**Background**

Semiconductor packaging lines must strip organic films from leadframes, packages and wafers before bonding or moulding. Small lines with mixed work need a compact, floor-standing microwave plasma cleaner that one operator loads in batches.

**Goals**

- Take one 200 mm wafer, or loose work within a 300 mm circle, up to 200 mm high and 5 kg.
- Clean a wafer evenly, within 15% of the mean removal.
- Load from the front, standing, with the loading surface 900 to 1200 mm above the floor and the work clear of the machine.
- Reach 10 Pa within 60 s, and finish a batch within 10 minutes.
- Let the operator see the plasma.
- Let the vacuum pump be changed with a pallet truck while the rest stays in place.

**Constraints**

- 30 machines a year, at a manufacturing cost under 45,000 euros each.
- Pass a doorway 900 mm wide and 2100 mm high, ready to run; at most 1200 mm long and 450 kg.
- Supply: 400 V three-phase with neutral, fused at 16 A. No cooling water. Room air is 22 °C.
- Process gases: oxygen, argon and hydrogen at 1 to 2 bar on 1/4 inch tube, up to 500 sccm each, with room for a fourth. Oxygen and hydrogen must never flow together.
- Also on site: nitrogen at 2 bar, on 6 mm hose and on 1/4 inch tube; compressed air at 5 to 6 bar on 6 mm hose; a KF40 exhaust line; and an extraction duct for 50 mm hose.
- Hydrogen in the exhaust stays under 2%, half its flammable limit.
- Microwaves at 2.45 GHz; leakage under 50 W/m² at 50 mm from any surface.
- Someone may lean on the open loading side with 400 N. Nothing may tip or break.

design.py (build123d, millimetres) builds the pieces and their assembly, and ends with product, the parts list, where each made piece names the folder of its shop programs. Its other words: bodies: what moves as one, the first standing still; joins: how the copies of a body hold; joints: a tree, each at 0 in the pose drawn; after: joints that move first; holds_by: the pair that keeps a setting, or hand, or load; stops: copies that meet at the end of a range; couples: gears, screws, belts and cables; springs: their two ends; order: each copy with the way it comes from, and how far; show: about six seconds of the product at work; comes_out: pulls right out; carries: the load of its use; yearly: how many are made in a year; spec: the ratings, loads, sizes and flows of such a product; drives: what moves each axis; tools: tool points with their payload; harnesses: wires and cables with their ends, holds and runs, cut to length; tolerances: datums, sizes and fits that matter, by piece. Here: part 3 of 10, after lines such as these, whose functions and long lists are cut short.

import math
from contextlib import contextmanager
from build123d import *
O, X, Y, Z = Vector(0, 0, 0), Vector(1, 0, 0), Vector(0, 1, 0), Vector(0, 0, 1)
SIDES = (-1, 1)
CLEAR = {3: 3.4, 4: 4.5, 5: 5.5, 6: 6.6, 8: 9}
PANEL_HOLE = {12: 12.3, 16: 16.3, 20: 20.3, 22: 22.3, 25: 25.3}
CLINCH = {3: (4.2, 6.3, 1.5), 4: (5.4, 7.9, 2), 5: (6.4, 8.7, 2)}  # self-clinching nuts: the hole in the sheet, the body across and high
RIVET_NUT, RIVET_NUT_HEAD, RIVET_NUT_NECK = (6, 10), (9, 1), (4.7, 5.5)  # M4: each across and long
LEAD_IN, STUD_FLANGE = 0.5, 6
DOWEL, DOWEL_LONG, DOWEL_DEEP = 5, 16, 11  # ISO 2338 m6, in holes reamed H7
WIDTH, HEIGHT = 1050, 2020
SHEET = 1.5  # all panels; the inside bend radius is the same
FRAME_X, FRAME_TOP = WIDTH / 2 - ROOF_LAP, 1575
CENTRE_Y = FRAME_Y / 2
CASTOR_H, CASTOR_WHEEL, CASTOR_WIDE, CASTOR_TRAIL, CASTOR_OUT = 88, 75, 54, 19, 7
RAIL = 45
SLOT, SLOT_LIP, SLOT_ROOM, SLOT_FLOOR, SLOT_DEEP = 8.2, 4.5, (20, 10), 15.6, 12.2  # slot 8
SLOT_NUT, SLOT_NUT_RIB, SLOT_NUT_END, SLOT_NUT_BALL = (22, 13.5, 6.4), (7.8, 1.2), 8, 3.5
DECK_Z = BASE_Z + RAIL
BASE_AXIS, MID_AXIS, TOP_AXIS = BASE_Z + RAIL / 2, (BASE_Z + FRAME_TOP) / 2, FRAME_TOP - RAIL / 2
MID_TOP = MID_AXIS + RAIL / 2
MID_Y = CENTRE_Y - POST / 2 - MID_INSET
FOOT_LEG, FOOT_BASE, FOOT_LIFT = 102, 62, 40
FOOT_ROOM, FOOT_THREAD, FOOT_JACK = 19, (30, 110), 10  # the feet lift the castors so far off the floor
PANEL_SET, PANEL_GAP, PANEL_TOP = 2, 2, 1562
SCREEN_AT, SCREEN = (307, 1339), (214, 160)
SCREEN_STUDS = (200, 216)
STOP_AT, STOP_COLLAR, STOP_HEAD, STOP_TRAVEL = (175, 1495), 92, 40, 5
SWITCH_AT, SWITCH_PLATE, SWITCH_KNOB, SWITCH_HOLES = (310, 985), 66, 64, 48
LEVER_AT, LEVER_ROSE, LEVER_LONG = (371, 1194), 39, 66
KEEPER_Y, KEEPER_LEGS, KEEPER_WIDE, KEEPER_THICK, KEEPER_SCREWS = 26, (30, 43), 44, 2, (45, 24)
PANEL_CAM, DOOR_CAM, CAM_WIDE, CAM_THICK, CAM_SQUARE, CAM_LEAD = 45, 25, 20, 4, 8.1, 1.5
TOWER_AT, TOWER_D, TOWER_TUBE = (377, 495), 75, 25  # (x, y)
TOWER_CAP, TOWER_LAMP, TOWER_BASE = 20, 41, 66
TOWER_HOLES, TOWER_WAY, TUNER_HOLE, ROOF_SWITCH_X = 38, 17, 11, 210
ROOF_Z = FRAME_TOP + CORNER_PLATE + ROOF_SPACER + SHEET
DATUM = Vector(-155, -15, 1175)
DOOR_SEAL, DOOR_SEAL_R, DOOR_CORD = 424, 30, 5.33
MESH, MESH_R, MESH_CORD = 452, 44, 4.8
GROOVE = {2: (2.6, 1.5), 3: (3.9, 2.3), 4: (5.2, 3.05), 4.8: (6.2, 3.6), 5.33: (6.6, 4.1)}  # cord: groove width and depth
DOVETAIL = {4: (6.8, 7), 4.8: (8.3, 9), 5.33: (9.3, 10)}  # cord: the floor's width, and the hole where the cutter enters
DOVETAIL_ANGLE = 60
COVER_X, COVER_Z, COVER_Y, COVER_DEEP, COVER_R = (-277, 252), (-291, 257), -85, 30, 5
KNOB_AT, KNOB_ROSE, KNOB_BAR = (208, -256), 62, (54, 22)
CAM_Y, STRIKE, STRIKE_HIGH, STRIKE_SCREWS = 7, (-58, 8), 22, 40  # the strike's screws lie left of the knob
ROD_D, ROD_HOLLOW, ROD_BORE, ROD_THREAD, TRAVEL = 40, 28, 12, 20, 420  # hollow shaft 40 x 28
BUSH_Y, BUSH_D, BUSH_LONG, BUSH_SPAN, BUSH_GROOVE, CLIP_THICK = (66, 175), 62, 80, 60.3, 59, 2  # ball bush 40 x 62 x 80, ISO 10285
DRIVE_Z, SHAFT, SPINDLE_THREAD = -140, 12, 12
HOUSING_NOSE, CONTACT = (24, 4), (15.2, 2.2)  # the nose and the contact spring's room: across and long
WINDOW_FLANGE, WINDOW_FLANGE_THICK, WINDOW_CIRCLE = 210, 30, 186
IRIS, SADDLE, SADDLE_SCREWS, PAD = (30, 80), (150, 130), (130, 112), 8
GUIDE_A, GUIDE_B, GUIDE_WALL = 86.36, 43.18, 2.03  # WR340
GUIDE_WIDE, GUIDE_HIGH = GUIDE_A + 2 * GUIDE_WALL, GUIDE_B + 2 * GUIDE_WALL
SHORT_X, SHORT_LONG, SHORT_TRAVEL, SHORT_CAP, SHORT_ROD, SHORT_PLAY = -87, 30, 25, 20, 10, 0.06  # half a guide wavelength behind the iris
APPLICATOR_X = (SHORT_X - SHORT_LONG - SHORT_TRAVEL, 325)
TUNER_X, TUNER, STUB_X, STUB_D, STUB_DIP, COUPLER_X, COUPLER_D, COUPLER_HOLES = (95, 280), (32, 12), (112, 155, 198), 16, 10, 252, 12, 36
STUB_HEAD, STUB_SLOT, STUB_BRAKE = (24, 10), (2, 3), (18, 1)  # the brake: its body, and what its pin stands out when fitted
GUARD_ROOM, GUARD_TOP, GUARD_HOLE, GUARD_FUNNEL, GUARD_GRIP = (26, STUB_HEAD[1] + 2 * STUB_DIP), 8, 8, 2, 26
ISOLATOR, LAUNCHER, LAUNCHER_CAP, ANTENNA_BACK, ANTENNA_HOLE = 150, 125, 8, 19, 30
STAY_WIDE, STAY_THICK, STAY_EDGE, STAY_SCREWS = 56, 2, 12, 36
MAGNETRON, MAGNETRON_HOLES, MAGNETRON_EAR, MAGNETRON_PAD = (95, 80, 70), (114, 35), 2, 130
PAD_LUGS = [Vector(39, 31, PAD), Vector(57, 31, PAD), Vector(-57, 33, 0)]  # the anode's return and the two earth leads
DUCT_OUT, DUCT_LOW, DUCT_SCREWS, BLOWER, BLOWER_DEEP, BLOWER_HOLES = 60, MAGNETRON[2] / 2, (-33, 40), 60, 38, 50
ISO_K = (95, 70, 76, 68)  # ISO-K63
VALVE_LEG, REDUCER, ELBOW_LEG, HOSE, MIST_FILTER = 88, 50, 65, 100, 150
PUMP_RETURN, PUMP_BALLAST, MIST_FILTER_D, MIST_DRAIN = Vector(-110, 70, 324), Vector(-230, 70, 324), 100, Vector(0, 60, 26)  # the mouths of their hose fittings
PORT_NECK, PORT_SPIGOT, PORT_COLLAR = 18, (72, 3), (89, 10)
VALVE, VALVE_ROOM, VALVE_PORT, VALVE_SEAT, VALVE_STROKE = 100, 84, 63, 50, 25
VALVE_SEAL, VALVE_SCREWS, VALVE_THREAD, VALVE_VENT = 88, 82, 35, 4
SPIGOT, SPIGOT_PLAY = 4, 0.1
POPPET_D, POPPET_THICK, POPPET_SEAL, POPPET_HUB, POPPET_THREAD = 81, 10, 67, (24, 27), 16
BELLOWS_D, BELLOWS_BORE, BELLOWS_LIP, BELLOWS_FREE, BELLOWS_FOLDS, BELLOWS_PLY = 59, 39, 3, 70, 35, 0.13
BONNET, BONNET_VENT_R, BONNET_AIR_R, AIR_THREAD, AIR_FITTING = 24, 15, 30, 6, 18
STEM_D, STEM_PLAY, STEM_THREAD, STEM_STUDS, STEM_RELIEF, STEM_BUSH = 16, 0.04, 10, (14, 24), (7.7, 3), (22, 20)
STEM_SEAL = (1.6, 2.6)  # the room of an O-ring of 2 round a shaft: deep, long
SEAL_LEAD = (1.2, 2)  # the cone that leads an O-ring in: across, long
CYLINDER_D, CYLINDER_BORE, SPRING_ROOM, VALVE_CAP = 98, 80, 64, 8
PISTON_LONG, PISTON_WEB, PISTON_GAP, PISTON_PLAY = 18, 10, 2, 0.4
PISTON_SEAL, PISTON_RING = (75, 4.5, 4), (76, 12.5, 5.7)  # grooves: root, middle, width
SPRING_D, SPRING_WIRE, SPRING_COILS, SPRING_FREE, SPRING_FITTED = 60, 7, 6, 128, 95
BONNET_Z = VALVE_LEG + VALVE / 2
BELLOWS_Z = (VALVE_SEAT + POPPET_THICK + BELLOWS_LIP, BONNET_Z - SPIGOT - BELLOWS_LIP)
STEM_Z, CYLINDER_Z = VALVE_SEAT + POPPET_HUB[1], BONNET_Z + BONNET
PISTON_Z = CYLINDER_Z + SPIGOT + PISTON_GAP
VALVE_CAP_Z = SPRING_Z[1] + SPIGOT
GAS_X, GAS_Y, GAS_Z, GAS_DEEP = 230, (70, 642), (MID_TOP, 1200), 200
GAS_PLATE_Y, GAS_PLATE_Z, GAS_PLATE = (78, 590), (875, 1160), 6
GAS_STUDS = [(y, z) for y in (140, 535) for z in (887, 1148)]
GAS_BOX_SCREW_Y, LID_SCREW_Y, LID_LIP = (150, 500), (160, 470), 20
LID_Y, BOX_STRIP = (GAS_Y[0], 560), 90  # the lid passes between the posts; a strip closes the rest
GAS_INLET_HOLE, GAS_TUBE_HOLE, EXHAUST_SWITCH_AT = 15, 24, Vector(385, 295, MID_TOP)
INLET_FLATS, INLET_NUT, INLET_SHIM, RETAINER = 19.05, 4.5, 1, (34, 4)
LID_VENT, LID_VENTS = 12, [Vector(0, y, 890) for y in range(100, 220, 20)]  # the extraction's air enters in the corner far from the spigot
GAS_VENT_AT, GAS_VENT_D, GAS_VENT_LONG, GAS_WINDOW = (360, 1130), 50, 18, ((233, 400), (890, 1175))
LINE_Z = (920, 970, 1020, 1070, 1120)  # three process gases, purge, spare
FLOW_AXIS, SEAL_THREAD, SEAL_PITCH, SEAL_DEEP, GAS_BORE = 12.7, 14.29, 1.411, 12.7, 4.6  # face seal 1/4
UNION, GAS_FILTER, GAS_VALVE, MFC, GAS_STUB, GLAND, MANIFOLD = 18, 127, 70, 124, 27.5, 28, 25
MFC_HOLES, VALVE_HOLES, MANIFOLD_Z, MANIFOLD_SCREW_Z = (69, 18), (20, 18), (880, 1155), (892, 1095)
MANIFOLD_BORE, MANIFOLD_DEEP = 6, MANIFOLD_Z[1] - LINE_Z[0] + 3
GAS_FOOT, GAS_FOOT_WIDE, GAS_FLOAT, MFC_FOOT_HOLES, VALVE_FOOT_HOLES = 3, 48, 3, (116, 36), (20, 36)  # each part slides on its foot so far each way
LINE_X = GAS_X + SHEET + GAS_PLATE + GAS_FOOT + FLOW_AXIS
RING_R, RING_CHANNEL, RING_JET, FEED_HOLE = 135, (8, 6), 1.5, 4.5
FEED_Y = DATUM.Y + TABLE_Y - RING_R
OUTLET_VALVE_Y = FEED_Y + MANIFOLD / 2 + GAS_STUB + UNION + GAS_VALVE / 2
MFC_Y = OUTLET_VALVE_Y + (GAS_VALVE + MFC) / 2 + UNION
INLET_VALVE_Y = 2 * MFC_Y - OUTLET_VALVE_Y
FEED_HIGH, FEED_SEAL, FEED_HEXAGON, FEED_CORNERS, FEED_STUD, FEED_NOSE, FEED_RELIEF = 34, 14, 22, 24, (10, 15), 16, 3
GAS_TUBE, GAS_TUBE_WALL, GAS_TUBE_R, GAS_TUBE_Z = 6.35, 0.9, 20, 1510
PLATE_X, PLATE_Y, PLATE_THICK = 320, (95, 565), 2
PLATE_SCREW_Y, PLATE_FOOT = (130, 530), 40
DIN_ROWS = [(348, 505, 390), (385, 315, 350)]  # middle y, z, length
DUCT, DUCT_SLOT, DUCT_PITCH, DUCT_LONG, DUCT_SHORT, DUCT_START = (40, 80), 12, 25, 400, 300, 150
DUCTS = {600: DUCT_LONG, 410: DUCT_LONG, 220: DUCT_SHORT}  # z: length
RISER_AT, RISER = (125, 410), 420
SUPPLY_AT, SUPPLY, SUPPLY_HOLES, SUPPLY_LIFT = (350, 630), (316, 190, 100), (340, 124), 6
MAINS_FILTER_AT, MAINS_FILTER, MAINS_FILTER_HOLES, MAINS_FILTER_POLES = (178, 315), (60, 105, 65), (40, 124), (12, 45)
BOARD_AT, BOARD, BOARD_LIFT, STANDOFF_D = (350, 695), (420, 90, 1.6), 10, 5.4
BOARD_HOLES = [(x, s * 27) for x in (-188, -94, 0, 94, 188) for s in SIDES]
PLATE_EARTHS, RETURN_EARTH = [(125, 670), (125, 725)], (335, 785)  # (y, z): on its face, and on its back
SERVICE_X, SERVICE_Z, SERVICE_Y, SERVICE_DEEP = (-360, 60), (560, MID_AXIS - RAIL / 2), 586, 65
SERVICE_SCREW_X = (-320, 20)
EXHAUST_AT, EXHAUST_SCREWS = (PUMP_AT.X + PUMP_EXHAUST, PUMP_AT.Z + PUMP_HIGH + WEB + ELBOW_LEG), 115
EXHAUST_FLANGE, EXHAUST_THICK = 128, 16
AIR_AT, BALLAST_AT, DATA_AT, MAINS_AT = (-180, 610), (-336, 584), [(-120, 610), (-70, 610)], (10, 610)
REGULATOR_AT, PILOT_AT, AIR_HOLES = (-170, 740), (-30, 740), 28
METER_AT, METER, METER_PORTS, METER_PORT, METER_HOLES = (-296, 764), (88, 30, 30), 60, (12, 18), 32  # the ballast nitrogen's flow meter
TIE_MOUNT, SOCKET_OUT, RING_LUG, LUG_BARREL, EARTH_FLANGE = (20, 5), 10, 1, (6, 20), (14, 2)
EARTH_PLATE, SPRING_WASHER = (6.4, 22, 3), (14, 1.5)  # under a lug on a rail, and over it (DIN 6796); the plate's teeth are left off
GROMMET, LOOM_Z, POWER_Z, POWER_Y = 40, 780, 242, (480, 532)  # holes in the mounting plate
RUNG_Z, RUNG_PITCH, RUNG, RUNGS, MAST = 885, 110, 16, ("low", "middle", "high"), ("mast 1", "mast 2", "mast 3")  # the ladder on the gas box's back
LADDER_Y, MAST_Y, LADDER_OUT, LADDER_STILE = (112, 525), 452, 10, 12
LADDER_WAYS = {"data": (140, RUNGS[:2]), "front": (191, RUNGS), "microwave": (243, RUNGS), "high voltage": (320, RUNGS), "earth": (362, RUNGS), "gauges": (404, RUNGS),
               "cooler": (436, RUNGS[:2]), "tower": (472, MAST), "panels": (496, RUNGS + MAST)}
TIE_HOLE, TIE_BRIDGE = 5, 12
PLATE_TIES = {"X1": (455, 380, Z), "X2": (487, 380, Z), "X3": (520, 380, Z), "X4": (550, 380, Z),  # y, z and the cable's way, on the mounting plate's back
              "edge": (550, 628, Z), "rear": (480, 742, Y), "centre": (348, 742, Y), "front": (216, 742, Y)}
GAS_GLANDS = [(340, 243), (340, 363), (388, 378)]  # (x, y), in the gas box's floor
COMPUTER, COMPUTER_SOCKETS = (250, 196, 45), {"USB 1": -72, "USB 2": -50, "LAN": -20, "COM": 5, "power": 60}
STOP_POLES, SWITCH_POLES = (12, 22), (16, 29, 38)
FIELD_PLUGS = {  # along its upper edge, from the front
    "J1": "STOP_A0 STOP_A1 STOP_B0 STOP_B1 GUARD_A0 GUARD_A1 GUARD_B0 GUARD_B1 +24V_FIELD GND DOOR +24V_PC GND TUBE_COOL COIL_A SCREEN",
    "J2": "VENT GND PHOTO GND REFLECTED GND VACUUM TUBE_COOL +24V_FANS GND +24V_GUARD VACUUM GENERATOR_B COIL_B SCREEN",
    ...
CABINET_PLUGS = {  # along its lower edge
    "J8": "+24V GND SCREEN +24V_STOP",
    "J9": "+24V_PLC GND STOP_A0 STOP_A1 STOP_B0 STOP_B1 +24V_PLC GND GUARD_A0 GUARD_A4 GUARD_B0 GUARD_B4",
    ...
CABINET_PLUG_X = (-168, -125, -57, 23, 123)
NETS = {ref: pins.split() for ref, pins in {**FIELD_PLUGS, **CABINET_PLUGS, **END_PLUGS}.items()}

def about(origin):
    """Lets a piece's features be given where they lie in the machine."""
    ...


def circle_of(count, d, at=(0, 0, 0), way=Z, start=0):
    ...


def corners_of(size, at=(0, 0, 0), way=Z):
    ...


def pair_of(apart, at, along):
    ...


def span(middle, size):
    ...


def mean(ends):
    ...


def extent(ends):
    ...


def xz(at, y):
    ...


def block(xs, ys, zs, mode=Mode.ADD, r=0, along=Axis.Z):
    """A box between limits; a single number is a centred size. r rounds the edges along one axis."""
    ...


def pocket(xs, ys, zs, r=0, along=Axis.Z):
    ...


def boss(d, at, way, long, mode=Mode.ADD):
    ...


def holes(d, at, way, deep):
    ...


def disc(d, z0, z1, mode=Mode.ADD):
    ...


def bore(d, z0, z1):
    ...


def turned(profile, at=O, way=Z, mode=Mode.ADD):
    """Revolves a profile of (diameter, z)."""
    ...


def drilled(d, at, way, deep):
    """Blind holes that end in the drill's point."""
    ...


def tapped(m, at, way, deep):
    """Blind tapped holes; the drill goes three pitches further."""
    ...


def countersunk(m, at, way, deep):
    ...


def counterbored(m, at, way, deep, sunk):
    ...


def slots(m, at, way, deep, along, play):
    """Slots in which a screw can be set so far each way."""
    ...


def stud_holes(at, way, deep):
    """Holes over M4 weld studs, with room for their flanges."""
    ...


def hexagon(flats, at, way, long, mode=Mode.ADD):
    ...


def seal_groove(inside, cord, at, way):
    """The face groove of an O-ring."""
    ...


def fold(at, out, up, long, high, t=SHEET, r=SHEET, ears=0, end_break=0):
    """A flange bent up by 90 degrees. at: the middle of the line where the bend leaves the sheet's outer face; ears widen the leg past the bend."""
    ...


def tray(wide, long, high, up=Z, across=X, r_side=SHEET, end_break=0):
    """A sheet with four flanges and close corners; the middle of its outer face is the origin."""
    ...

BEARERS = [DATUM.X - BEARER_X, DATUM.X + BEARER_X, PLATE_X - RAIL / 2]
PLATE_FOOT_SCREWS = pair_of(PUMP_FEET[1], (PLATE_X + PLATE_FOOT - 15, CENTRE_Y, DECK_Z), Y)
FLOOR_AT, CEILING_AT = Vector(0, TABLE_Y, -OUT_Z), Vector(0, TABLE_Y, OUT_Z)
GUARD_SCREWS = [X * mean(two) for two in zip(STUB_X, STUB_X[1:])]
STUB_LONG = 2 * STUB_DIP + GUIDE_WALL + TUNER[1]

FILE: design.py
def make_tuning_stub():
    with BuildPart() as p:
        turned([(0, 0), (STUB_D - 4, 0), (STUB_D, 2), (STUB_D, STUB_LONG - 2), (STUB_D - 1.6, STUB_LONG - 2), (STUB_D - 1.6, STUB_LONG), (0, STUB_LONG)])
        disc(STUB_HEAD[0], STUB_LONG, STUB_LONG + STUB_HEAD[1])
        chamfer(p.edges().sort_by(Axis.Z)[-1], 1)
        pocket(2 * STUB_HEAD[0], STUB_SLOT[0], span(STUB_LONG + STUB_HEAD[1], 2 * STUB_SLOT[1]))
    return p.part


def make_stub_guard():
    """It stops each stub when its tip is flush with the guide's wall, with all twelve turns still in the block; funnels lead the screwdriver to the slots."""
    (d, deep), stubs = GUARD_ROOM, [X * x for x in STUB_X]
    high = deep + GUARD_TOP
    with BuildPart() as p, about((STUB_X[1], 0, 0)):
        block(span(STUB_X[1], 2 * (STUB_X[1] - TUNER_X[0])), TUNER[0], (0, high))
        holes(d, stubs, Z, deep)
        holes(GUARD_HOLE, stubs, Z, high)
        chamfer(p.edges().filter_by(GeomType.CIRCLE).group_by(Axis.Z)[-1], GUARD_FUNNEL)
        counterbored(5, [q + Z * high for q in GUARD_SCREWS], -Z, high, high - GUARD_GRIP)
    return p.part


def make_short_cap():
    with BuildPart() as p:
        block((-SHORT_CAP, 0), GUIDE_WIDE, GUIDE_HIGH)
        holes(SHORT_ROD, (0, 0, 0), -X, SHORT_CAP)
        holes(5, (-SHORT_CAP / 2, 0, 0), Z, GUIDE_HIGH)
    return p.part


def make_sliding_short():
    with BuildPart() as p:
        block((-SHORT_LONG, 0), GUIDE_A - 0.4, GUIDE_B - 0.4, r=1.5, along=Axis.X)
        tapped(6, (-SHORT_LONG, 0, 0), X, 14)
    return p.part


SHORT_ROD_LONG = SHORT_CAP + 2 * SHORT_TRAVEL


def make_short_rod():
    d, long = SHORT_ROD - SHORT_PLAY, SHORT_ROD_LONG
    stud = lambda out: [(4.4, 0), (4.4, 2), (6, 2.8), (6, out - 0.8), (4.4, out), (0, out)]  # M6 with its relief
    with BuildPart() as p:
        turned([*[(across, -z) for across, z in stud(12)[::-1]], (d, 0), (d, long), *[(across, long + z) for across, z in stud(10)]])
    return p.part


def make_launcher_cap():
    with BuildPart() as p:
        block((0, LAUNCHER_CAP), GUIDE_WIDE, GUIDE_HIGH)
        holes(5, pair_of(STAY_SCREWS, O, Y), X, LAUNCHER_CAP)
    return p.part


GUIDE_AT = DATUM + CEILING_AT + Z * (WINDOW_FLANGE_THICK + PAD + GUIDE_HIGH / 2)
STAY_AT = GUIDE_AT + X * (APPLICATOR_X[1] + ISOLATOR + LAUNCHER + LAUNCHER_CAP)
STAY_TOP = Vector(FRAME_X - PANEL_SET - SHEET - RAIL / 2, STAY_AT.Y, FRAME_TOP - RAIL)


def make_launcher_stay():
    """Hangs the magnetron's end of the waveguide from the top rail."""
    t, top = STAY_THICK, STAY_TOP - STAY_AT
    with BuildPart() as p:
        block((0, t), STAY_WIDE, (-STAY_EDGE, top.Z - 2 * t))
        fold((0, 0, top.Z - 2 * t), Z, X, STAY_WIDE, top.X + STAY_EDGE, t, t)
        slots(5, pair_of(STAY_SCREWS, O, Y), X, t, Z, CLEAR[5] / 2)  # they take up the height of the welded chamber
        holes(CLEAR[6], top, -Z, t)
    return p.part


def make_magnetron_pad():
    with BuildPart() as p:
        block(MAGNETRON_PAD, MAGNETRON[1], (0, PAD), r=5)
        bore(ANTENNA_HOLE, 0, PAD)
        holes(5, corners_of(MAGNETRON_HOLES), Z, PAD)
        holes(6, [(q.X, q.Y, 0) for q in PAD_LUGS], Z, PAD)
    return p.part


def make_air_duct():
    """Shut on four sides, it leads all the blower's air through the magnetron's fins; top and bottom end on the yoke's edges."""
    wide, high = MAGNETRON[0] - 2 * SHEET, MAGNETRON[2] - 1 - 4 * SHEET
    with BuildPart() as p:
        block(wide, (0, SHEET), high)
        for s in SIDES:
            fold((s * wide / 2, 0, 0), X * s, Y, high, DUCT_OUT + DUCT_SCREWS[0] + 6, ears=2 * SHEET)
            fold((0, 0, s * high / 2), Z * s, Y, wide, DUCT_OUT - MAGNETRON[1] / 2 - 0.2, ears=SHEET - 0.2)
        holes(BLOWER - 3, (0, 0, 0), Y, SHEET)
        holes(CLINCH[3][0], corners_of((BLOWER_HOLES, BLOWER_HOLES), way=Y), Y, SHEET)
        holes(CLEAR[4], pair_of(DUCT_SCREWS[1], (-wide, DUCT_OUT + DUCT_SCREWS[0], 0), Z), X, 2 * wide)
    return p.part


# ---- Angle valve: air lifts the poppet, the spring shuts it, and a bellows seals its stem

VALVE_BOLTS = corners_of((VALVE_SCREWS, VALVE_SCREWS))


def make_valve_body():
    """A cube with two necks, on which the flanges are welded."""
    tube, inside = ISO_K[2:]
    side = Vector(VALVE_LEG, 0, VALVE_LEG)
    with BuildPart() as p:
        with Locations(Z * VALVE_LEG):
            Box(VALVE, VALVE, VALVE)
        for face, way in ((O, Z), (side, -X)):
            boss(tube, face + way * PORT_NECK, way, VALVE_LEG - VALVE / 2 - PORT_NECK)
            boss(PORT_SPIGOT[0] - SPIGOT_PLAY, face + way * PORT_NECK, -way, PORT_SPIGOT[1])
        bore(VALVE_ROOM, VALVE_SEAT, BONNET_Z)
        bore(VALVE_PORT, 0, VALVE_SEAT)
        holes(inside, side, -X, VALVE_LEG)
        seal_groove(VALVE_SEAL, 3, Z * BONNET_Z, -Z)
        tapped(8, [q + Z * BONNET_Z for q in VALVE_BOLTS], -Z, VALVE_THREAD)  # the screws hold until the spring is slack
    return p.part


def make_poppet():
    """z = 0 meets the seat; a dovetail keeps the O-ring."""
    (hub, top), lip = POPPET_HUB, POPPET_THICK + BELLOWS_LIP
    (wide, entry), deep, r = DOVETAIL[4], GROOVE[4][1], (POPPET_SEAL + 4) / 2
    with BuildPart() as p:
        turned([(0, 0), (POPPET_D, 0), (POPPET_D, POPPET_THICK), (BELLOWS_D, POPPET_THICK), (BELLOWS_D, lip), (hub, lip), (hub, top), (0, top)])
        with BuildSketch(Plane.XZ):
            with Locations((r, deep / 2)):
                Trapezoid(wide, deep, DOVETAIL_ANGLE, rotation=180)
        revolve(axis=Axis.Z, mode=Mode.SUBTRACT)
        holes(entry, X * r, Z, deep)
        tapped(STEM_THREAD, Z * top, -Z, POPPET_THREAD)
    return p.part


def make_valve_bellows():
    """Its welded diaphragms are drawn as their envelope."""
    return make_ring(BELLOWS_BORE, BELLOWS_D, extent(BELLOWS_Z))


def make_bonnet():
    """z = 0 lies on the body. One passage vents the bellows, the other leads air under the piston."""
    top, middle, (bush, bush_long) = BONNET + SPIGOT, BONNET / 2, STEM_BUSH
    with BuildPart() as p:
        block(VALVE, VALVE, (0, BONNET))
        disc(VALVE_ROOM - SPIGOT_PLAY, -SPIGOT, 0)
        disc(BELLOWS_D, -SPIGOT - BELLOWS_LIP, -SPIGOT)
        disc(CYLINDER_BORE - SPIGOT_PLAY, BONNET, top)
        bore(STEM_D + 0.5, -SPIGOT - BELLOWS_LIP, top)
        bore(STEM_D + 2 * STEM_SEAL[0], top - bush_long - STEM_SEAL[1], top)
        bore(bush, top - bush_long, top)  # H7
        seal_groove(VALVE_SEAL, 3, Z * BONNET, -Z)
        holes(CLEAR[8], VALVE_BOLTS, Z, BONNET)
        drilled(VALVE_VENT, (-BONNET_VENT_R, 0, -SPIGOT - BELLOWS_LIP), Z, SPIGOT + BELLOWS_LIP + middle + 2)
        drilled(VALVE_VENT, (-VALVE / 2, 0, middle), X, VALVE / 2 - BONNET_VENT_R)
        drilled(VALVE_VENT, (0, BONNET_AIR_R, top), -Z, top - middle + 2)
        drilled(VALVE_VENT, (0, VALVE / 2, middle), -Y, VALVE / 2 - BONNET_AIR_R)
        tapped(5, (0, VALVE / 2, middle), -Y, AIR_THREAD)
    return p.part


STEM_LONG = PISTON_Z - STEM_Z
STEM_NECK = STEM_LONG + PISTON_WEB - 1  # the piston's seat ends here, and its nut's thread begins


def make_valve_stem():
    """z = 0 bears on the poppet's hub."""
    d, m, (root, relief) = STEM_D - STEM_PLAY, STEM_THREAD, STEM_RELIEF
    low, top = -STEM_STUDS[0], STEM_LONG + STEM_STUDS[1]
    with BuildPart() as p:
        turned([(0, low), (m - 2, low), (m, low + 1), (m, -relief), (root, -relief), (root, 0), (d - SEAL_LEAD[0], 0), (d, SEAL_LEAD[1]), (d, STEM_LONG), (m, STEM_LONG),
                (m, STEM_NECK - relief), (root, STEM_NECK - relief), (root, STEM_NECK), (m, STEM_NECK), (m, top - 1), (m - 2, top), (0, top)])
    return p.part


def make_valve_piston():
    d, hole, seal, seat = CYLINDER_BORE - PISTON_PLAY, STEM_THREAD + 0.2, STEM_THREAD + 2 * STEM_SEAL[0], SPRING_D + 1
    with BuildPart() as p:
        turned([(seal, 0), (d, 0), (d, PISTON_LONG), (seat, PISTON_LONG), (seat, PISTON_WEB), (hole, PISTON_WEB), (hole, STEM_SEAL[1]), (seal, STEM_SEAL[1])])
        for root, middle, wide in (PISTON_SEAL, PISTON_RING):
            z0, z1 = span(middle, wide)
            turned([(root, z0), (CYLINDER_BORE, z0), (CYLINDER_BORE, z1), (root, z1)], mode=Mode.SUBTRACT)
    return p.part


CYLINDER_LONG, CYLINDER_STOP = VALVE_CAP_Z - CYLINDER_Z, PISTON_Z + PISTON_LONG + VALVE_STROKE - CYLINDER_Z

def make_valve_cylinder():
    """The step in its bore ends the stroke."""
    with BuildPart() as p:
        disc(CYLINDER_D, 0, CYLINDER_LONG)
        bore(SPRING_ROOM, 0, CYLINDER_LONG)
        turned([(0, 0), (CYLINDER_BORE + SEAL_LEAD[0], 0), (CYLINDER_BORE, SEAL_LEAD[1]), (CYLINDER_BORE, CYLINDER_STOP), (0, CYLINDER_STOP)], mode=Mode.SUBTRACT)
    return p.part


def make_valve_spring():
    """Shot-peened. Its coils are drawn as their envelope."""
    return make_ring(SPRING_D - 2 * SPRING_WIRE, SPRING_D, SPRING_FITTED)


def make_valve_cap():
    with BuildPart() as p:
        block(VALVE, VALVE, (0, VALVE_CAP))
        disc(SPRING_ROOM - SPIGOT_PLAY, -SPIGOT, 0)
        bore(VALVE_VENT, -SPIGOT, VALVE_CAP)
        holes(CLEAR[8], VALVE_BOLTS, Z, VALVE_CAP)
    return p.part


# ---- Gas box and exhaust

GAS_BOX_AT = Vector(GAS_X, mean(GAS_Y), mean(GAS_Z))
GAS_PLATE_AT = Vector(GAS_X + SHEET, mean(GAS_PLATE_Y), mean(GAS_PLATE_Z))
LID_AT = Vector(GAS_X + GAS_DEEP + 2 * SHEET, mean(LID_Y), mean(GAS_Z))
LID_SCREW_X = GAS_X + GAS_DEEP - 9
STRIP_AT = Vector(GAS_X + GAS_DEEP, GAS_Y[1] - SHEET, mean(GAS_Z))
STRIP_SCREWS = pair_of(extent(GAS_Z) - 100, STRIP_AT + (-12, SHEET, 0), Z)
LINE_SCREWS = [Vector(GAS_PLATE_AT.X, y - s * apart[0] / 2, z + s * apart[1] / 2)
               for z in LINE_Z for y, apart in ((OUTLET_VALVE_Y, VALVE_FOOT_HOLES), (MFC_Y, MFC_FOOT_HOLES), (INLET_VALVE_Y, VALVE_FOOT_HOLES)) for s in SIDES]
MANIFOLD_SCREWS = [Vector(GAS_PLATE_AT.X, FEED_Y - 7, z) for z in MANIFOLD_SCREW_Z]


def make_gas_box():
    with BuildPart() as p:
        tray(extent(GAS_Y), extent(GAS_Z), GAS_DEEP, X, Y)
        with about(GAS_BOX_AT):
            holes(GAS_INLET_HOLE, [(LINE_X, GAS_Y[1], z) for z in LINE_Z], -Y, SHEET)
            holes(GAS_VENT_D - 2 * SHEET, xz(GAS_VENT_AT, GAS_Y[1]), -Y, SHEET)
            holes(CLEAR[3], STRIP_SCREWS, -Y, SHEET)
            holes(GAS_TUBE_HOLE, (LINE_X, FEED_Y, GAS_Z[1]), -Z, SHEET)
            holes(CLEAR[6], [(BEARERS[2], y, MID_TOP) for y in GAS_BOX_SCREW_Y], Z, SHEET)
            holes(PANEL_HOLE[20], [(*q, MID_TOP) for q in GAS_GLANDS], Z, SHEET)
            holes(PANEL_HOLE[12], EXHAUST_SWITCH_AT, Z, SHEET)
            holes(CLINCH[3][0], [(LID_SCREW_X, y, GAS_Z[0]) for y in LID_SCREW_Y], Z, extent(GAS_Z))
    return p.part


def make_gas_box_lid():
    flat = extent(GAS_Z) - 2 * SHEET
    with BuildPart() as p:
        block((-SHEET, 0), extent(LID_Y), flat)
        for s in SIDES:
            fold((0, 0, s * flat / 2), Z * s, -X, extent(LID_Y) - 24, LID_LIP)
        with about(LID_AT):
            holes(CLEAR[3], [(LID_SCREW_X, y, GAS_Z[0] - SHEET) for y in LID_SCREW_Y], Z, extent(GAS_Z) + 2 * SHEET)
            holes(LID_VENT, LID_VENTS, X, LID_AT.X)
    return p.part


def make_gas_box_strip():
    high = extent(GAS_Z) - 2 * SHEET - 1
    with BuildPart() as p:
        block((-SHEET, 0), (-BOX_STRIP, -2 * SHEET), high)
        fold((0, -2 * SHEET, 0), Y, -X, high, LID_LIP)
        with about(STRIP_AT):
            holes(CLINCH[3][0], STRIP_SCREWS, -Y, 2 * SHEET)
    return p.part


LADDER_AT = Vector(GAS_X - LADDER_OUT, 0, RUNG_Z)


def on_rungs(loom):
    y, rungs = LADDER_WAYS[loom]
    return {rung: Vector(0, y, (RUNGS + MAST).index(rung) * RUNG_PITCH) for rung in rungs}


def make_cable_ladder():
    """The looms are tied to its rungs; its mast leads those of tower and panel switches up to the roof."""
    front, rear = LADDER_Y[0] + 2 * SHEET, LADDER_Y[1] - 2 * SHEET
    wide, mast = [(-RUNG / 2, (len(rungs) - 1) * RUNG_PITCH + RUNG / 2) for rungs in (RUNGS, RUNGS + MAST)]
    with BuildPart() as p:
        block((0, SHEET), (front, rear), wide)
        block((0, SHEET), (MAST_Y, rear), mast)
        for y, out, zs in ((front, -Y, wide), (rear, Y, mast)):
            fold((0, y, mean(zs)), out, X, extent(zs), LADDER_OUT)
        for k in range(1, len(RUNGS + MAST)):
            start = front if k < len(RUNGS) else MAST_Y
            pocket((0, SHEET), (start + LADDER_STILE, rear - LADDER_STILE), span((k - 0.5) * RUNG_PITCH, RUNG_PITCH - RUNG), 3, Axis.X)
        holes(TIE_HOLE, [q for loom in LADDER_WAYS for at in on_rungs(loom).values() for q in pair_of(TIE_BRIDGE, at, Y)], X, SHEET)
    return p.part


def make_gas_box_spigot():
    with BuildPart() as p:
        disc(GAS_VENT_D, 0, GAS_VENT_LONG)
        bore(GAS_VENT_D - 2 * SHEET, 0, GAS_VENT_LONG)
    return p.part


def make_inlet_retainer():
    """Welded to the box's wall, it holds the inlets' hexagons: no twist on a house line reaches the face seals."""
    wide, thick = RETAINER
    with BuildPart() as p:
        block(LINE_Z[-1] - LINE_Z[0] + wide, wide, (0, thick), r=4)
        for z in LINE_Z:
            hexagon(INLET_FLATS + 0.35, X * (z - LINE_Z[2]), Z, thick, Mode.SUBTRACT)
    return p.part


def make_gas_plate():
    with BuildPart() as p, about(GAS_PLATE_AT):
        block((GAS_PLATE_AT.X, GAS_PLATE_AT.X + GAS_PLATE), GAS_PLATE_Y, GAS_PLATE_Z, r=5, along=Axis.X)
        holes(4, LINE_SCREWS, X, GAS_PLATE)
        countersunk(4, MANIFOLD_SCREWS, X, GAS_PLATE)
        stud_holes([(GAS_PLATE_AT.X, *q) for q in GAS_STUDS], X, GAS_PLATE)
    return p.part


def gas_foot(feet, fixing):
    """Screwed under a part of a gas line, and from the front to the plate; its slots let the face seals close and part."""
    with BuildPart() as p:
        block(fixing[0] + 20, GAS_FOOT_WIDE, (-GAS_FOOT, 0), r=3)
        countersunk(4, [(s * feet[0] / 2, s * feet[1] / 2, -GAS_FOOT) for s in SIDES], Z, GAS_FOOT)
        slots(4, [(-s * fixing[0] / 2, s * fixing[1] / 2, 0) for s in SIDES], -Z, GAS_FOOT, X, GAS_FLOAT)
    return p.part


def make_valve_foot():
    return gas_foot(VALVE_HOLES, VALVE_FOOT_HOLES)


def make_controller_foot():
    return gas_foot(MFC_HOLES, MFC_FOOT_HOLES)


def make_manifold():
    with BuildPart() as p, about((LINE_X, FEED_Y, MANIFOLD_Z[0])):
        block((LINE_X - FLOW_AXIS - GAS_FOOT, LINE_X + FLOW_AXIS - GAS_FOOT), span(FEED_Y, MANIFOLD), MANIFOLD_Z)
        holes(MANIFOLD_BORE, (LINE_X, FEED_Y, MANIFOLD_Z[1]), -Z, MANIFOLD_DEEP)
        holes(GAS_BORE, [(LINE_X, FEED_Y, z) for z in LINE_Z], Y, MANIFOLD)
        tapped(4, [q + X * GAS_PLATE for q in MANIFOLD_SCREWS], X, 6)
    return p.part


FEED_TOP = DATUM + CEILING_AT + Vector(0, -RING_R, FEED_HIGH)
MANIFOLD_TOP = Vector(LINE_X, FEED_Y, MANIFOLD_Z[1] + GAS_STUB)


def make_gas_tube():
    end, high = MANIFOLD_TOP - FEED_TOP, GAS_TUBE_Z - FEED_TOP.Z - GLAND
    with BuildPart() as p:
        with BuildLine(Plane.XZ) as path:
            FilletPolyline((0, 0), (0, high), (end.X, high), (end.X, end.Z), radius=GAS_TUBE_R)
        with BuildSketch():
            Circle(GAS_TUBE / 2)
            Circle(GAS_TUBE / 2 - GAS_TUBE_WALL, mode=Mode.SUBTRACT)
        sweep(path=path.wire())
    return p.part


def make_exhaust_bulkhead():
    """Holds the mist filter in the service plate, so that only the bellows joins it to the pump."""
    with BuildPart() as p:
        disc(EXHAUST_FLANGE, 0, EXHAUST_THICK)
        bore(MIST_FILTER_D + 0.1, 0, EXHAUST_THICK)
        holes(4, circle_of(4, EXHAUST_SCREWS, start=45), Z, EXHAUST_THICK)
        for way in (X, -Y):
            holes(5, Z * (EXHAUST_THICK / 2), way, EXHAUST_FLANGE)
    return p.part


# ---- Plates for electrics and services

PLATE_AT = Vector(PLATE_X, mean(PLATE_Y), DECK_Z + SHEET)
PLATE_FACE = PLATE_X + PLATE_THICK
DIN_SCREWS = [q for y, z, long in DIN_ROWS for q in pair_of(long - 16, (PLATE_FACE, y, z), Y)]
WAY_SCREWS = [q for z, long in DUCTS.items() for q in pair_of(long - 60, (PLATE_FACE, DUCT_START + long / 2, z), Y)] + pair_of(RISER - 60, (PLATE_FACE, *RISER_AT), Z)
FILTER_SCREWS = corners_of(MAINS_FILTER_HOLES, (PLATE_FACE, *MAINS_FILTER_AT), X)
BOARD_SCREWS = [Vector(PLATE_FACE, *BOARD_AT) + (0, *q) for q in BOARD_HOLES]
SERVICE_AT = Vector(mean(SERVICE_X), SERVICE_Y, mean(SERVICE_Z))


def plug_pitch(ref):
    return 5.08 if ref == "J8" else 3.81


def plug_x(ref):
    """The middle of a plug along the board: the upper ones stand side by side, the lower ones over their devices."""
    if ref in CABINET_PLUGS:
        return dict(zip(CABINET_PLUGS, CABINET_PLUG_X))[ref]
    widths, k = [len(NETS[r]) * plug_pitch(r) + 4.2 for r in FIELD_PLUGS], list(FIELD_PLUGS).index(ref)
    return round(sum(widths[:k]) + (widths[k] - sum(widths)) / 2)


LOOM_Y = {ref: BOARD_AT[0] + plug_x(ref) for ref in ("J1", "J2", "J5", "J6", "J7")}
GROMMETS = [Vector(PLATE_FACE, y, LOOM_Z) for y in LOOM_Y.values()] + [Vector(PLATE_FACE, y, POWER_Z) for y in POWER_Y]


def make_mounting_plate():
    t = PLATE_THICK
    with BuildPart() as p:
        block((0, t), extent(PLATE_Y), (2 * t, MID_TOP - 5 - PLATE_AT.Z))
        fold((0, 0, 2 * t), -Z, X, extent(PLATE_Y), PLATE_FOOT, t, t)
        with about(PLATE_AT):
            holes(CLEAR[6], PLATE_FOOT_SCREWS, Z, 2 * t)
            holes(CLEAR[6], [(PLATE_FACE, y, MID_AXIS) for y in PLATE_SCREW_Y], -X, t)
            holes(CLINCH[4][0], DIN_SCREWS + WAY_SCREWS + FILTER_SCREWS, -X, t)
            holes(CLINCH[5][0], corners_of(SUPPLY_HOLES, (PLATE_FACE, *SUPPLY_AT), X), -X, t)
            holes(STANDOFF_D, BOARD_SCREWS, -X, t)
            holes(GROMMET, GROMMETS, -X, t)
            holes(TIE_HOLE, [q for y, z, way in PLATE_TIES.values() for q in pair_of(TIE_BRIDGE, (PLATE_FACE, y, z), way.cross(X))], -X, t)
            holes(CLEAR[6], [(PLATE_FACE, *q) for q in (*PLATE_EARTHS, RETURN_EARTH)], -X, t)
    return p.part


def make_interface_board():
    with BuildPart() as p:
        block(BOARD[0], BOARD[1], (0, BOARD[2]), r=2)
        holes(3.2, [Vector(q) for q in BOARD_HOLES], Z, BOARD[2])
    return p.part


def make_service_plate():
    with BuildPart() as p:
        tray(extent(SERVICE_X), extent(SERVICE_Z), SERVICE_DEEP, Y)
        with about(SERVICE_AT):
            holes(CLEAR[6], [(x, CENTRE_Y + MID_Y, SERVICE_Z[1]) for x in SERVICE_SCREW_X], -Z, SHEET)
            for d, places in ((MIST_FILTER_D + 2, [EXHAUST_AT]), (PANEL_HOLE[16], [AIR_AT, BALLAST_AT]), (PANEL_HOLE[22], DATA_AT), (PANEL_HOLE[25], [MAINS_AT])):
                holes(d, [xz(q, SERVICE_Y) for q in places], Y, SHEET)
            holes(CLEAR[4], circle_of(4, EXHAUST_SCREWS, xz(EXHAUST_AT, SERVICE_Y), Y, 45), Y, SHEET)
            holes(METER_PORT[0] + 2, [xz(METER_AT, SERVICE_Y), *pair_of(METER_PORTS, xz(METER_AT, SERVICE_Y), Z)], Y, SHEET)
            holes(CLEAR[4], pair_of(METER_HOLES, xz(METER_AT, SERVICE_Y), Z), Y, SHEET)
            holes(CLEAR[4], [q for at in (REGULATOR_AT, PILOT_AT) for q in pair_of(AIR_HOLES, xz(at, SERVICE_Y), X)], Y, SHEET)
    return p.part


# ---- Standard parts

CAP_HEAD = {3: 5.5, 4: 7, 5: 8.5, 6: 10, 8: 13}
BUTTON_HEAD = {3: 5.7, 4: 7.6, 5: 9.5, 6: 10.5, 8: 14}
SOCKET = {3: 2, 4: 2.5, 5: 3, 6: 4, 8: 5}
NUTS = {3: (5.5, 2.4), 4: (7, 3.2), 5: (8, 4.7), 6: (10, 5.2), 8: (13, 6.8), 10: (16, 8.4), 12: (17, 4), 16: (24, 8), 20: (30, 10), 22: (27, 5), 25: (32, 5)}
FLANGE_NUT, CLINCH_SHANK = 4.6, 1.4


def shank(m, long):
    turned([(0, -long), (m - 1, -long), (m, 0.5 - long), (m, 0), (0, 0)])


def make_cap_screw(m, long):
    with BuildPart() as p:
        shank(m, long)
        turned([(0, 0), (CAP_HEAD[m], 0), (CAP_HEAD[m], 0.9 * m), (CAP_HEAD[m] - 0.2 * m, m), (0, m)])
        hexagon(0.78 * m, Z * m, -Z, 0.55 * m, Mode.SUBTRACT)
    return p.part


def make_button_screw(m, long):
    r, high = BUTTON_HEAD[m] / 2, 0.55 * m
    with BuildPart() as p:
        with BuildSketch(Plane.XZ):
            with BuildLine():
                Polyline((0.42 * m, high), (0, high), (0, 0), (r, 0), (r, 0.08 * m))
                RadiusArc((0.42 * m, high), (r, 0.08 * m), 1.1 * r)
            make_face()
        revolve(axis=Axis.Z)
        shank(m, long)
        hexagon(SOCKET[m], Z * high, -Z, 0.33 * m, Mode.SUBTRACT)
    return p.part


def make_sprung_screw(m, long):
    """With its captive conical washer, pressed flat; the origin lies under the washer."""
    d, thick = SPRING_WASHER
    with BuildPart() as p:
        with Locations(Z * thick):
            add(make_button_screw(m, long))
        disc(d, 0, thick)
    return p.part


def make_countersunk_screw(m, long):
    with BuildPart() as p:
        turned([(0, -long), (m - 1, -long), (m, 0.5 - long), (m, -0.62 * m), (2.24 * m, 0), (0, 0)])
        hexagon(SOCKET[m], (0, 0, 0), -Z, 0.4 * m, Mode.SUBTRACT)
    return p.part


def make_hex_screw(m, long):
    with BuildPart() as p:
        shank(m, long)
        hexagon(NUTS[m][0], (0, 0, 0), Z, 0.66 * m)
    return p.part


def make_set_screw(m, long):
    with BuildPart() as p:
        shank(m, long)
        hexagon(m / 2, (0, 0, 0), -Z, m / 2, Mode.SUBTRACT)
    return p.part


def make_stub_brake():
    """As it sits: its pin is pushed half way in."""
    with BuildPart() as p:
        add(make_set_screw(5, STUB_BRAKE[0]))
        disc(2.4, -STUB_BRAKE[0], -sum(STUB_BRAKE))
    return p.part


def make_vented(screw):
    """A screw for a blind hole in vacuum, drilled through."""
    with BuildPart() as p:
        add(screw)
        bore(1, -50, 10)
    return p.part


def make_nut(m):
    with BuildPart() as p:
        hexagon(NUTS[m][0], (0, 0, 0), Z, NUTS[m][1])
        bore(m, 0, NUTS[m][1])
    return p.part


def make_ring(inside, outside, long):
    """Washers, sleeves and bearing rings."""
    with BuildPart() as p:
        disc(outside, 0, long)
        bore(inside, 0, long)
    return p.part


def make_contact_spring():
    """As it sits: its coils of 1.8 are canted down to the room's 1.6."""
    return make_o_ring(SHAFT, (CONTACT[0] - SHAFT) / 2)


def make_dowel_pin():
    with BuildPart() as p:
        disc(DOWEL + 0.012, 0, DOWEL_LONG)
        chamfer(p.edges().filter_by(GeomType.CIRCLE), LEAD_IN)
    return p.part


def make_slot_nut(m, apart=0):
    """Its sprung ball presses on the slot's floor, so that it stays in place while its screw is out."""
    (long, wide, thick), (neck, rib) = SLOT_NUT, SLOT_NUT_RIB
    xs = span(0, apart + 2 * SLOT_NUT_END) if apart else (-SLOT_NUT_END, long - SLOT_NUT_END)
    with BuildPart() as p:
        block(xs, wide, (-thick, 0))
        chamfer(p.edges().filter_by(Axis.X).group_by(Axis.Z)[0], 2.4)
        block(xs, neck, (0, rib))
        with Locations((0 if apart else xs[1] - 2.5, 0, SLOT_LIP - SLOT_DEEP + SLOT_NUT_BALL / 2)):
            Sphere(SLOT_NUT_BALL / 2)
        holes(m, pair_of(apart, Z * rib, X) if apart else Z * rib, -Z, rib + thick)
    return p.part


def make_rivet_nut():
    """Setting folds its neck to a collar behind the wall; it is drawn straight."""
    (d, long), (head, high), (neck, deep) = RIVET_NUT, RIVET_NUT_HEAD, RIVET_NUT_NECK
    with BuildPart() as p:
        turned([(neck, high), (head, high), (head, 0), (d, 0), (d, -long), (4, -long), (4, -deep), (neck, -deep)])
    return p.part


def make_weld_stud(m, long):
    with BuildPart() as p:
        turned([(0, 0), (m + 1.5, 0), (m + 1.5, 1), (m, 1), (m, long - 0.5), (m - 1, long), (0, long)])
    return p.part


def make_earth_stud():
    """Its wide flange stays bare under the lug."""
    with BuildPart() as p:
        add(make_weld_stud(6, 14))
        disc(EARTH_FLANGE[0], 0, EARTH_FLANGE[1])
    return p.part


def make_ring_lug():
    d, long = LUG_BARREL
    with BuildPart() as p:
        disc(14, 0, RING_LUG)
        block((0, 12), d - 1, (0, RING_LUG))
        boss(d - 0.4, (10, 0, d / 2), X, long - 10)
        bore(6.4, 0, RING_LUG)
    return p.part


def make_flange_nut():
    with BuildPart() as p:
        turned([(0, 0), (10, 0), (10, 0.8), (NUTS[4][0], 1.5), (0, 1.5)])
        hexagon(NUTS[4][0], O, Z, FLANGE_NUT)
        bore(4, 0, FLANGE_NUT)
    return p.part


def make_clinch_nut(m):
    hole, d, high = CLINCH[m]
    with BuildPart() as p:
        disc(hole + 0.04, -CLINCH_SHANK, 0)
        disc(d, 0, high)
        bore(m, -CLINCH_SHANK, high)
    return p.part


def make_locking_nut(m):
    (flats, high), collar = NUTS[m], 0.3 * m
    with BuildPart() as p:
        hexagon(flats, (0, 0, 0), Z, high)
        turned([(0, high), (flats - 1, high), (0.8 * flats, high + collar), (0, high + collar)])
        bore(m, 0, high + collar)
    return p.part


def make_o_ring(inside, cord):
    with BuildPart() as p:
        Torus((inside + cord) / 2, cord / 2)
    return p.part


def make_hole_plug(d, wall):
    with BuildPart() as p:
        turned([(0, 1), (d + 1, 1), (d + 3, 0), (d, 0), (d, -wall), (d + 0.7, -wall), (d - 0.6, -7), (d - 2, -7), (d - 2, 0), (0, 0)])
        with PolarLocations(0, 2, 0, 180):
            pocket(d + 2, 2, (-7, 0))
    return p.part


def square_cord(size, r, cord):
    with BuildPart() as p:
        with BuildSketch(mode=Mode.PRIVATE) as outline:
            RectangleRounded(size, size, r)
        path = outline.wire()
        with BuildSketch(Plane(path @ 0, z_dir=path % 0)):
            Circle(cord / 2)
        sweep(path=path)
    return p.part


def make_door_seal():
    return square_cord(DOOR_SEAL, DOOR_SEAL_R, DOOR_CORD)


def make_mesh_gasket():
    return square_cord(MESH, MESH_R, MESH_CORD)


# ---- Bought units, outside

CASTOR_AXLE = Vector(CASTOR_TRAIL, 0, CASTOR_WHEEL / 2 - CASTOR_H)


def make_castor_stem():
    with BuildPart() as p:
        turned([(0, 15), (10, 15), (12, 14), (12, 0), (10, 0), (10, -36), (12, -36), (12, -40), (0, -40)])
        hexagon(22, (0, 0, 0), -Z, 8)
    return p.part


def make_castor_body():
    with BuildPart() as p:
        boss(CASTOR_WHEEL + 8, CASTOR_AXLE - Y * (CASTOR_WIDE / 2 - 4), Y, CASTOR_WIDE - 8)  # hood
        fillet(p.edges().filter_by(GeomType.CIRCLE), 2)
        pocket(200, 100, (-CASTOR_H - 10, CASTOR_AXLE.Z + 4))
        boss(CASTOR_WHEEL - 8, CASTOR_AXLE - Y * 9, Y, 18)
        disc(36, -8.1, -45)
        for s in SIDES:
            holes(CASTOR_WHEEL + 2, CASTOR_AXLE + Y * (s * 9), Y * s, 30)
        holes(8.2, CASTOR_AXLE - Y * 10, Y, 20)
        turned([(0, 0), (10.2, 0), (10.2, -35.9), (12.2, -35.9), (12.2, -40.1), (0, -40.1)], mode=Mode.SUBTRACT)
    return p.part


def make_castor_wheels():
    with BuildPart() as p:
        for s in SIDES:
            boss(CASTOR_WHEEL, Y * (s * 9.2), Y * s, CASTOR_WIDE / 2 - 9.2)
        fillet(p.edges().filter_by(GeomType.CIRCLE), 3)
        boss(8, Y * -10, Y, 20)
        for s in SIDES:
            turned([(20, 0), (58, 0), (55, 1.5), (23, 1.5)], Y * (s * CASTOR_WIDE / 2), Y * -s, Mode.SUBTRACT)
    return p.part


FOOT_TOP = FOOT_THREAD[1]


def make_foot_stud():
    with BuildPart() as p:
        turned([(0, 6), (14, 6), (14, 13), (11, 13), (11, 20), (16, 20), (16, FOOT_TOP - 1), (14, FOOT_TOP), (0, FOOT_TOP)])
        hexagon(19, Z * 19, Z, 11)
    return p.part


def make_foot_base():
    with BuildPart() as p:
        turned([(0, 0), (FOOT_BASE, 0), (FOOT_BASE, 8), (28, 18), (11, 18), (11, 13), (14, 13), (14, 6), (0, 6)])
        fillet(p.edges().filter_by(GeomType.CIRCLE).group_by(SortBy.RADIUS)[-1], 2.5)
    return p.part


TOWER_LAMPS_Z, TOWER_ROD = HEIGHT - ROOF_Z - TOWER_CAP - 3 * TOWER_LAMP, 3 * TOWER_LAMP + 10


def make_tower_stand():
    low = TOWER_LAMPS_Z - TOWER_BASE
    with BuildPart() as p:
        turned([(0, 3), (0, -SOCKET_OUT), (12, -SOCKET_OUT), (12, 0), (70, 0), (70, 5), (36, 5), (32, 30), (TOWER_TUBE, 30), (TOWER_TUBE, low - 26), (29, low - 24), (31, low), (TOWER_D - 4, low), (TOWER_D, low + 2),
                (TOWER_D, TOWER_LAMPS_Z), (0, TOWER_LAMPS_Z), (0, low), (19, low), (19, 3)])
        bore(6, 3, -SOCKET_OUT)  # M12 socket
        holes(4, Z * TOWER_LAMPS_Z, -Z, 14)
        holes(CLEAR[5], corners_of((TOWER_HOLES, TOWER_HOLES)), Z, 5)
    return p.part


def make_tower_lamp():
    with BuildPart() as p:
        disc(TOWER_D, 0, TOWER_LAMP)
        chamfer(p.edges().filter_by(GeomType.CIRCLE), 0.6)
        bore(4.1, 0, TOWER_LAMP)
    return p.part


def make_tower_cap():
    with BuildPart() as p:
        disc(TOWER_D, 0, TOWER_CAP)
        fillet(p.edges().sort_by(Axis.Z)[-1], 7)
        shank(4, TOWER_ROD)  # the centre screw
    return p.part


def make_stop_collar():
    with BuildPart() as p:
        turned([(22.3, 0), (STOP_COLLAR, 0), (STOP_COLLAR, 5), (56, 22), (50, 22), (48, 2), (22.3, 2)])
        fillet(p.edges().filter_by(GeomType.CIRCLE).group_by(SortBy.RADIUS)[-1].sort_by(Axis.Z)[-1], 5)
    return p.part


def make_stop_button_body():
    with BuildPart() as p:
        turned([(0, -14), (22, -14), (22, 2), (30, 2), (30, 23), (18.2, 23), (18.2, 19), (22.2, 19), (22.2, 16 - STOP_TRAVEL), (0, 16 - STOP_TRAVEL)])
    return p.part


def make_stop_button_head():
    with BuildPart() as p:
        turned([(0, 16), (22, 16), (22, 19), (18, 19), (18, 30), (STOP_HEAD - 2, 30), (STOP_HEAD, 31), (STOP_HEAD, 44), (0, 44)])
        fillet(p.edges().sort_by(Axis.Z)[-1], 7)
    return p.part


def make_stop_contacts():
    with BuildPart() as p:
        block(30, 30, (-18, -SHEET), r=3)
        for s in SIDES:
            block(span(s * 6, 10), 38, (-47, -18))
        holes(4, corners_of(STOP_POLES, Z * -47), Z, 8)
        bore(22, 0, -14)
    return p.part


def make_main_switch_plate():
    with BuildPart() as p:
        block(SWITCH_PLATE, SWITCH_PLATE, (0, 7), r=6)
        fillet(p.edges().group_by(Axis.Z)[-1], 1)
        bore(8.2, 0, 7)
        counterbored(4, corners_of((SWITCH_HOLES, SWITCH_HOLES), Z * 7), -Z, 7, 3)
    return p.part


def make_main_switch_knob():
    with BuildPart() as p:
        turned([(0, 7.1), (SWITCH_KNOB, 7.1), (SWITCH_KNOB - 2, 22), (0, 22)])
        fillet(p.edges().sort_by(Axis.Z)[-1], 3)
        block(SWITCH_KNOB + 2, 14, (10, 36), r=5)  # grip
        fillet(p.edges().group_by(Axis.Z)[-1], 2)
        disc(8, -14, 8)
    return p.part


def make_main_switch_body():
    pitch, half, back = SWITCH_POLES
    with BuildPart() as p:
        block(2 * half, 2 * half, (-SHEET - 48, -SHEET), r=4)
        bore(8.2, 0, -14.2)
        holes(4, corners_of((SWITCH_HOLES, SWITCH_HOLES), Z * -SHEET), -Z, 12)
        for s in SIDES:
            holes(6, [(k * pitch, s * half, -back) for k in (-1, 0, 1)], Y * -s, 8)
    return p.part


def make_latch_housing(rose):
    with BuildPart() as p:
        turned([(12.1, -14), (22, -14), (22, 0), (rose, 0), (rose, 10), (12.1, 10)])
        fillet(p.edges().filter_by(GeomType.CIRCLE).group_by(SortBy.RADIUS)[-1].sort_by(Axis.Z)[-1], 4)
    return p.part


KNOB_SHAFT = CAM_Y + CAM_THICK - COVER_Y
LEVER_SHAFT = KEEPER_Y + 2.05 + CAM_THICK - PANEL_SET


def latch_shaft(long):
    disc(SHAFT, CAM_THICK - long, 11)
    disc(16, -15.3, -14.1)
    block(8, 8, (-long, 0))
    bore(5, -long, 12 - long)


def make_door_knob():
    with BuildPart() as p:
        block(*KNOB_BAR, (10.1, 28), r=7, along=Axis.X)
        chamfer(p.faces().filter_by(Axis.X).edges(), 1)
        latch_shaft(KNOB_SHAFT)
    return p.part


def make_panel_lever():
    with BuildPart() as p:
        with BuildSketch(Plane.XY.offset(15)):
            Polygon((0, -8), (LEVER_LONG, -4.5), (LEVER_LONG, 4.5), (0, 8), align=None)
        extrude(amount=9)
        fillet(p.edges(), 2)
        turned([(0, 10.1), (LEVER_ROSE - 5, 10.1), (LEVER_ROSE - 7, 25), (LEVER_ROSE - 13, 28), (0, 28)])
        latch_shaft(LEVER_SHAFT)
    return p.part


def make_touch_computer():
    with BuildPart() as p:
        block(*COMPUTER[:2], (-COMPUTER[2], 0))
        block(230, SCREEN_STUDS[1] + 14, (-2, 0))
        stud_holes(corners_of(SCREEN_STUDS), -Z, 2)
        for y in COMPUTER_SOCKETS.values():
            pocket(span(-COMPUTER[0] / 2, 26), span(y, 7), span(-30, 12.6))
    return p.part


def make_touch_glass():
    with BuildPart() as p:
        block(SCREEN[0] - 0.6, SCREEN[1] - 0.6, (0, SHEET), r=1)
    return p.part


def make_usb_socket():
    with BuildPart() as p:
        block(22, 21, (0, 2), r=2)
        disc(16, 0, -28)
        pocket(5.2, 12.6, (2, -8))
    return p.part

# ---- Bought units, inside

def make_ball_bush():
    with BuildPart() as p:
        disc(BUSH_D, 0, BUSH_LONG)
        chamfer(p.edges().filter_by(GeomType.CIRCLE), 0.9)
        bore(ROD_D + 0.04, 0, BUSH_LONG)
        for s in SIDES:
            turned([(BUSH_GROOVE, 0), (BUSH_D + 1, 0), (BUSH_D + 1, CLIP_THICK + 0.15), (BUSH_GROOVE, CLIP_THICK + 0.15)], Z * ((BUSH_LONG + s * BUSH_SPAN) / 2), Z * -s, Mode.SUBTRACT)
            holes(ROD_D + 10, Z * ((1 + s) * BUSH_LONG / 2), Z * -s, 1.35)  # the end seals lie inside the sleeve
    return p.part
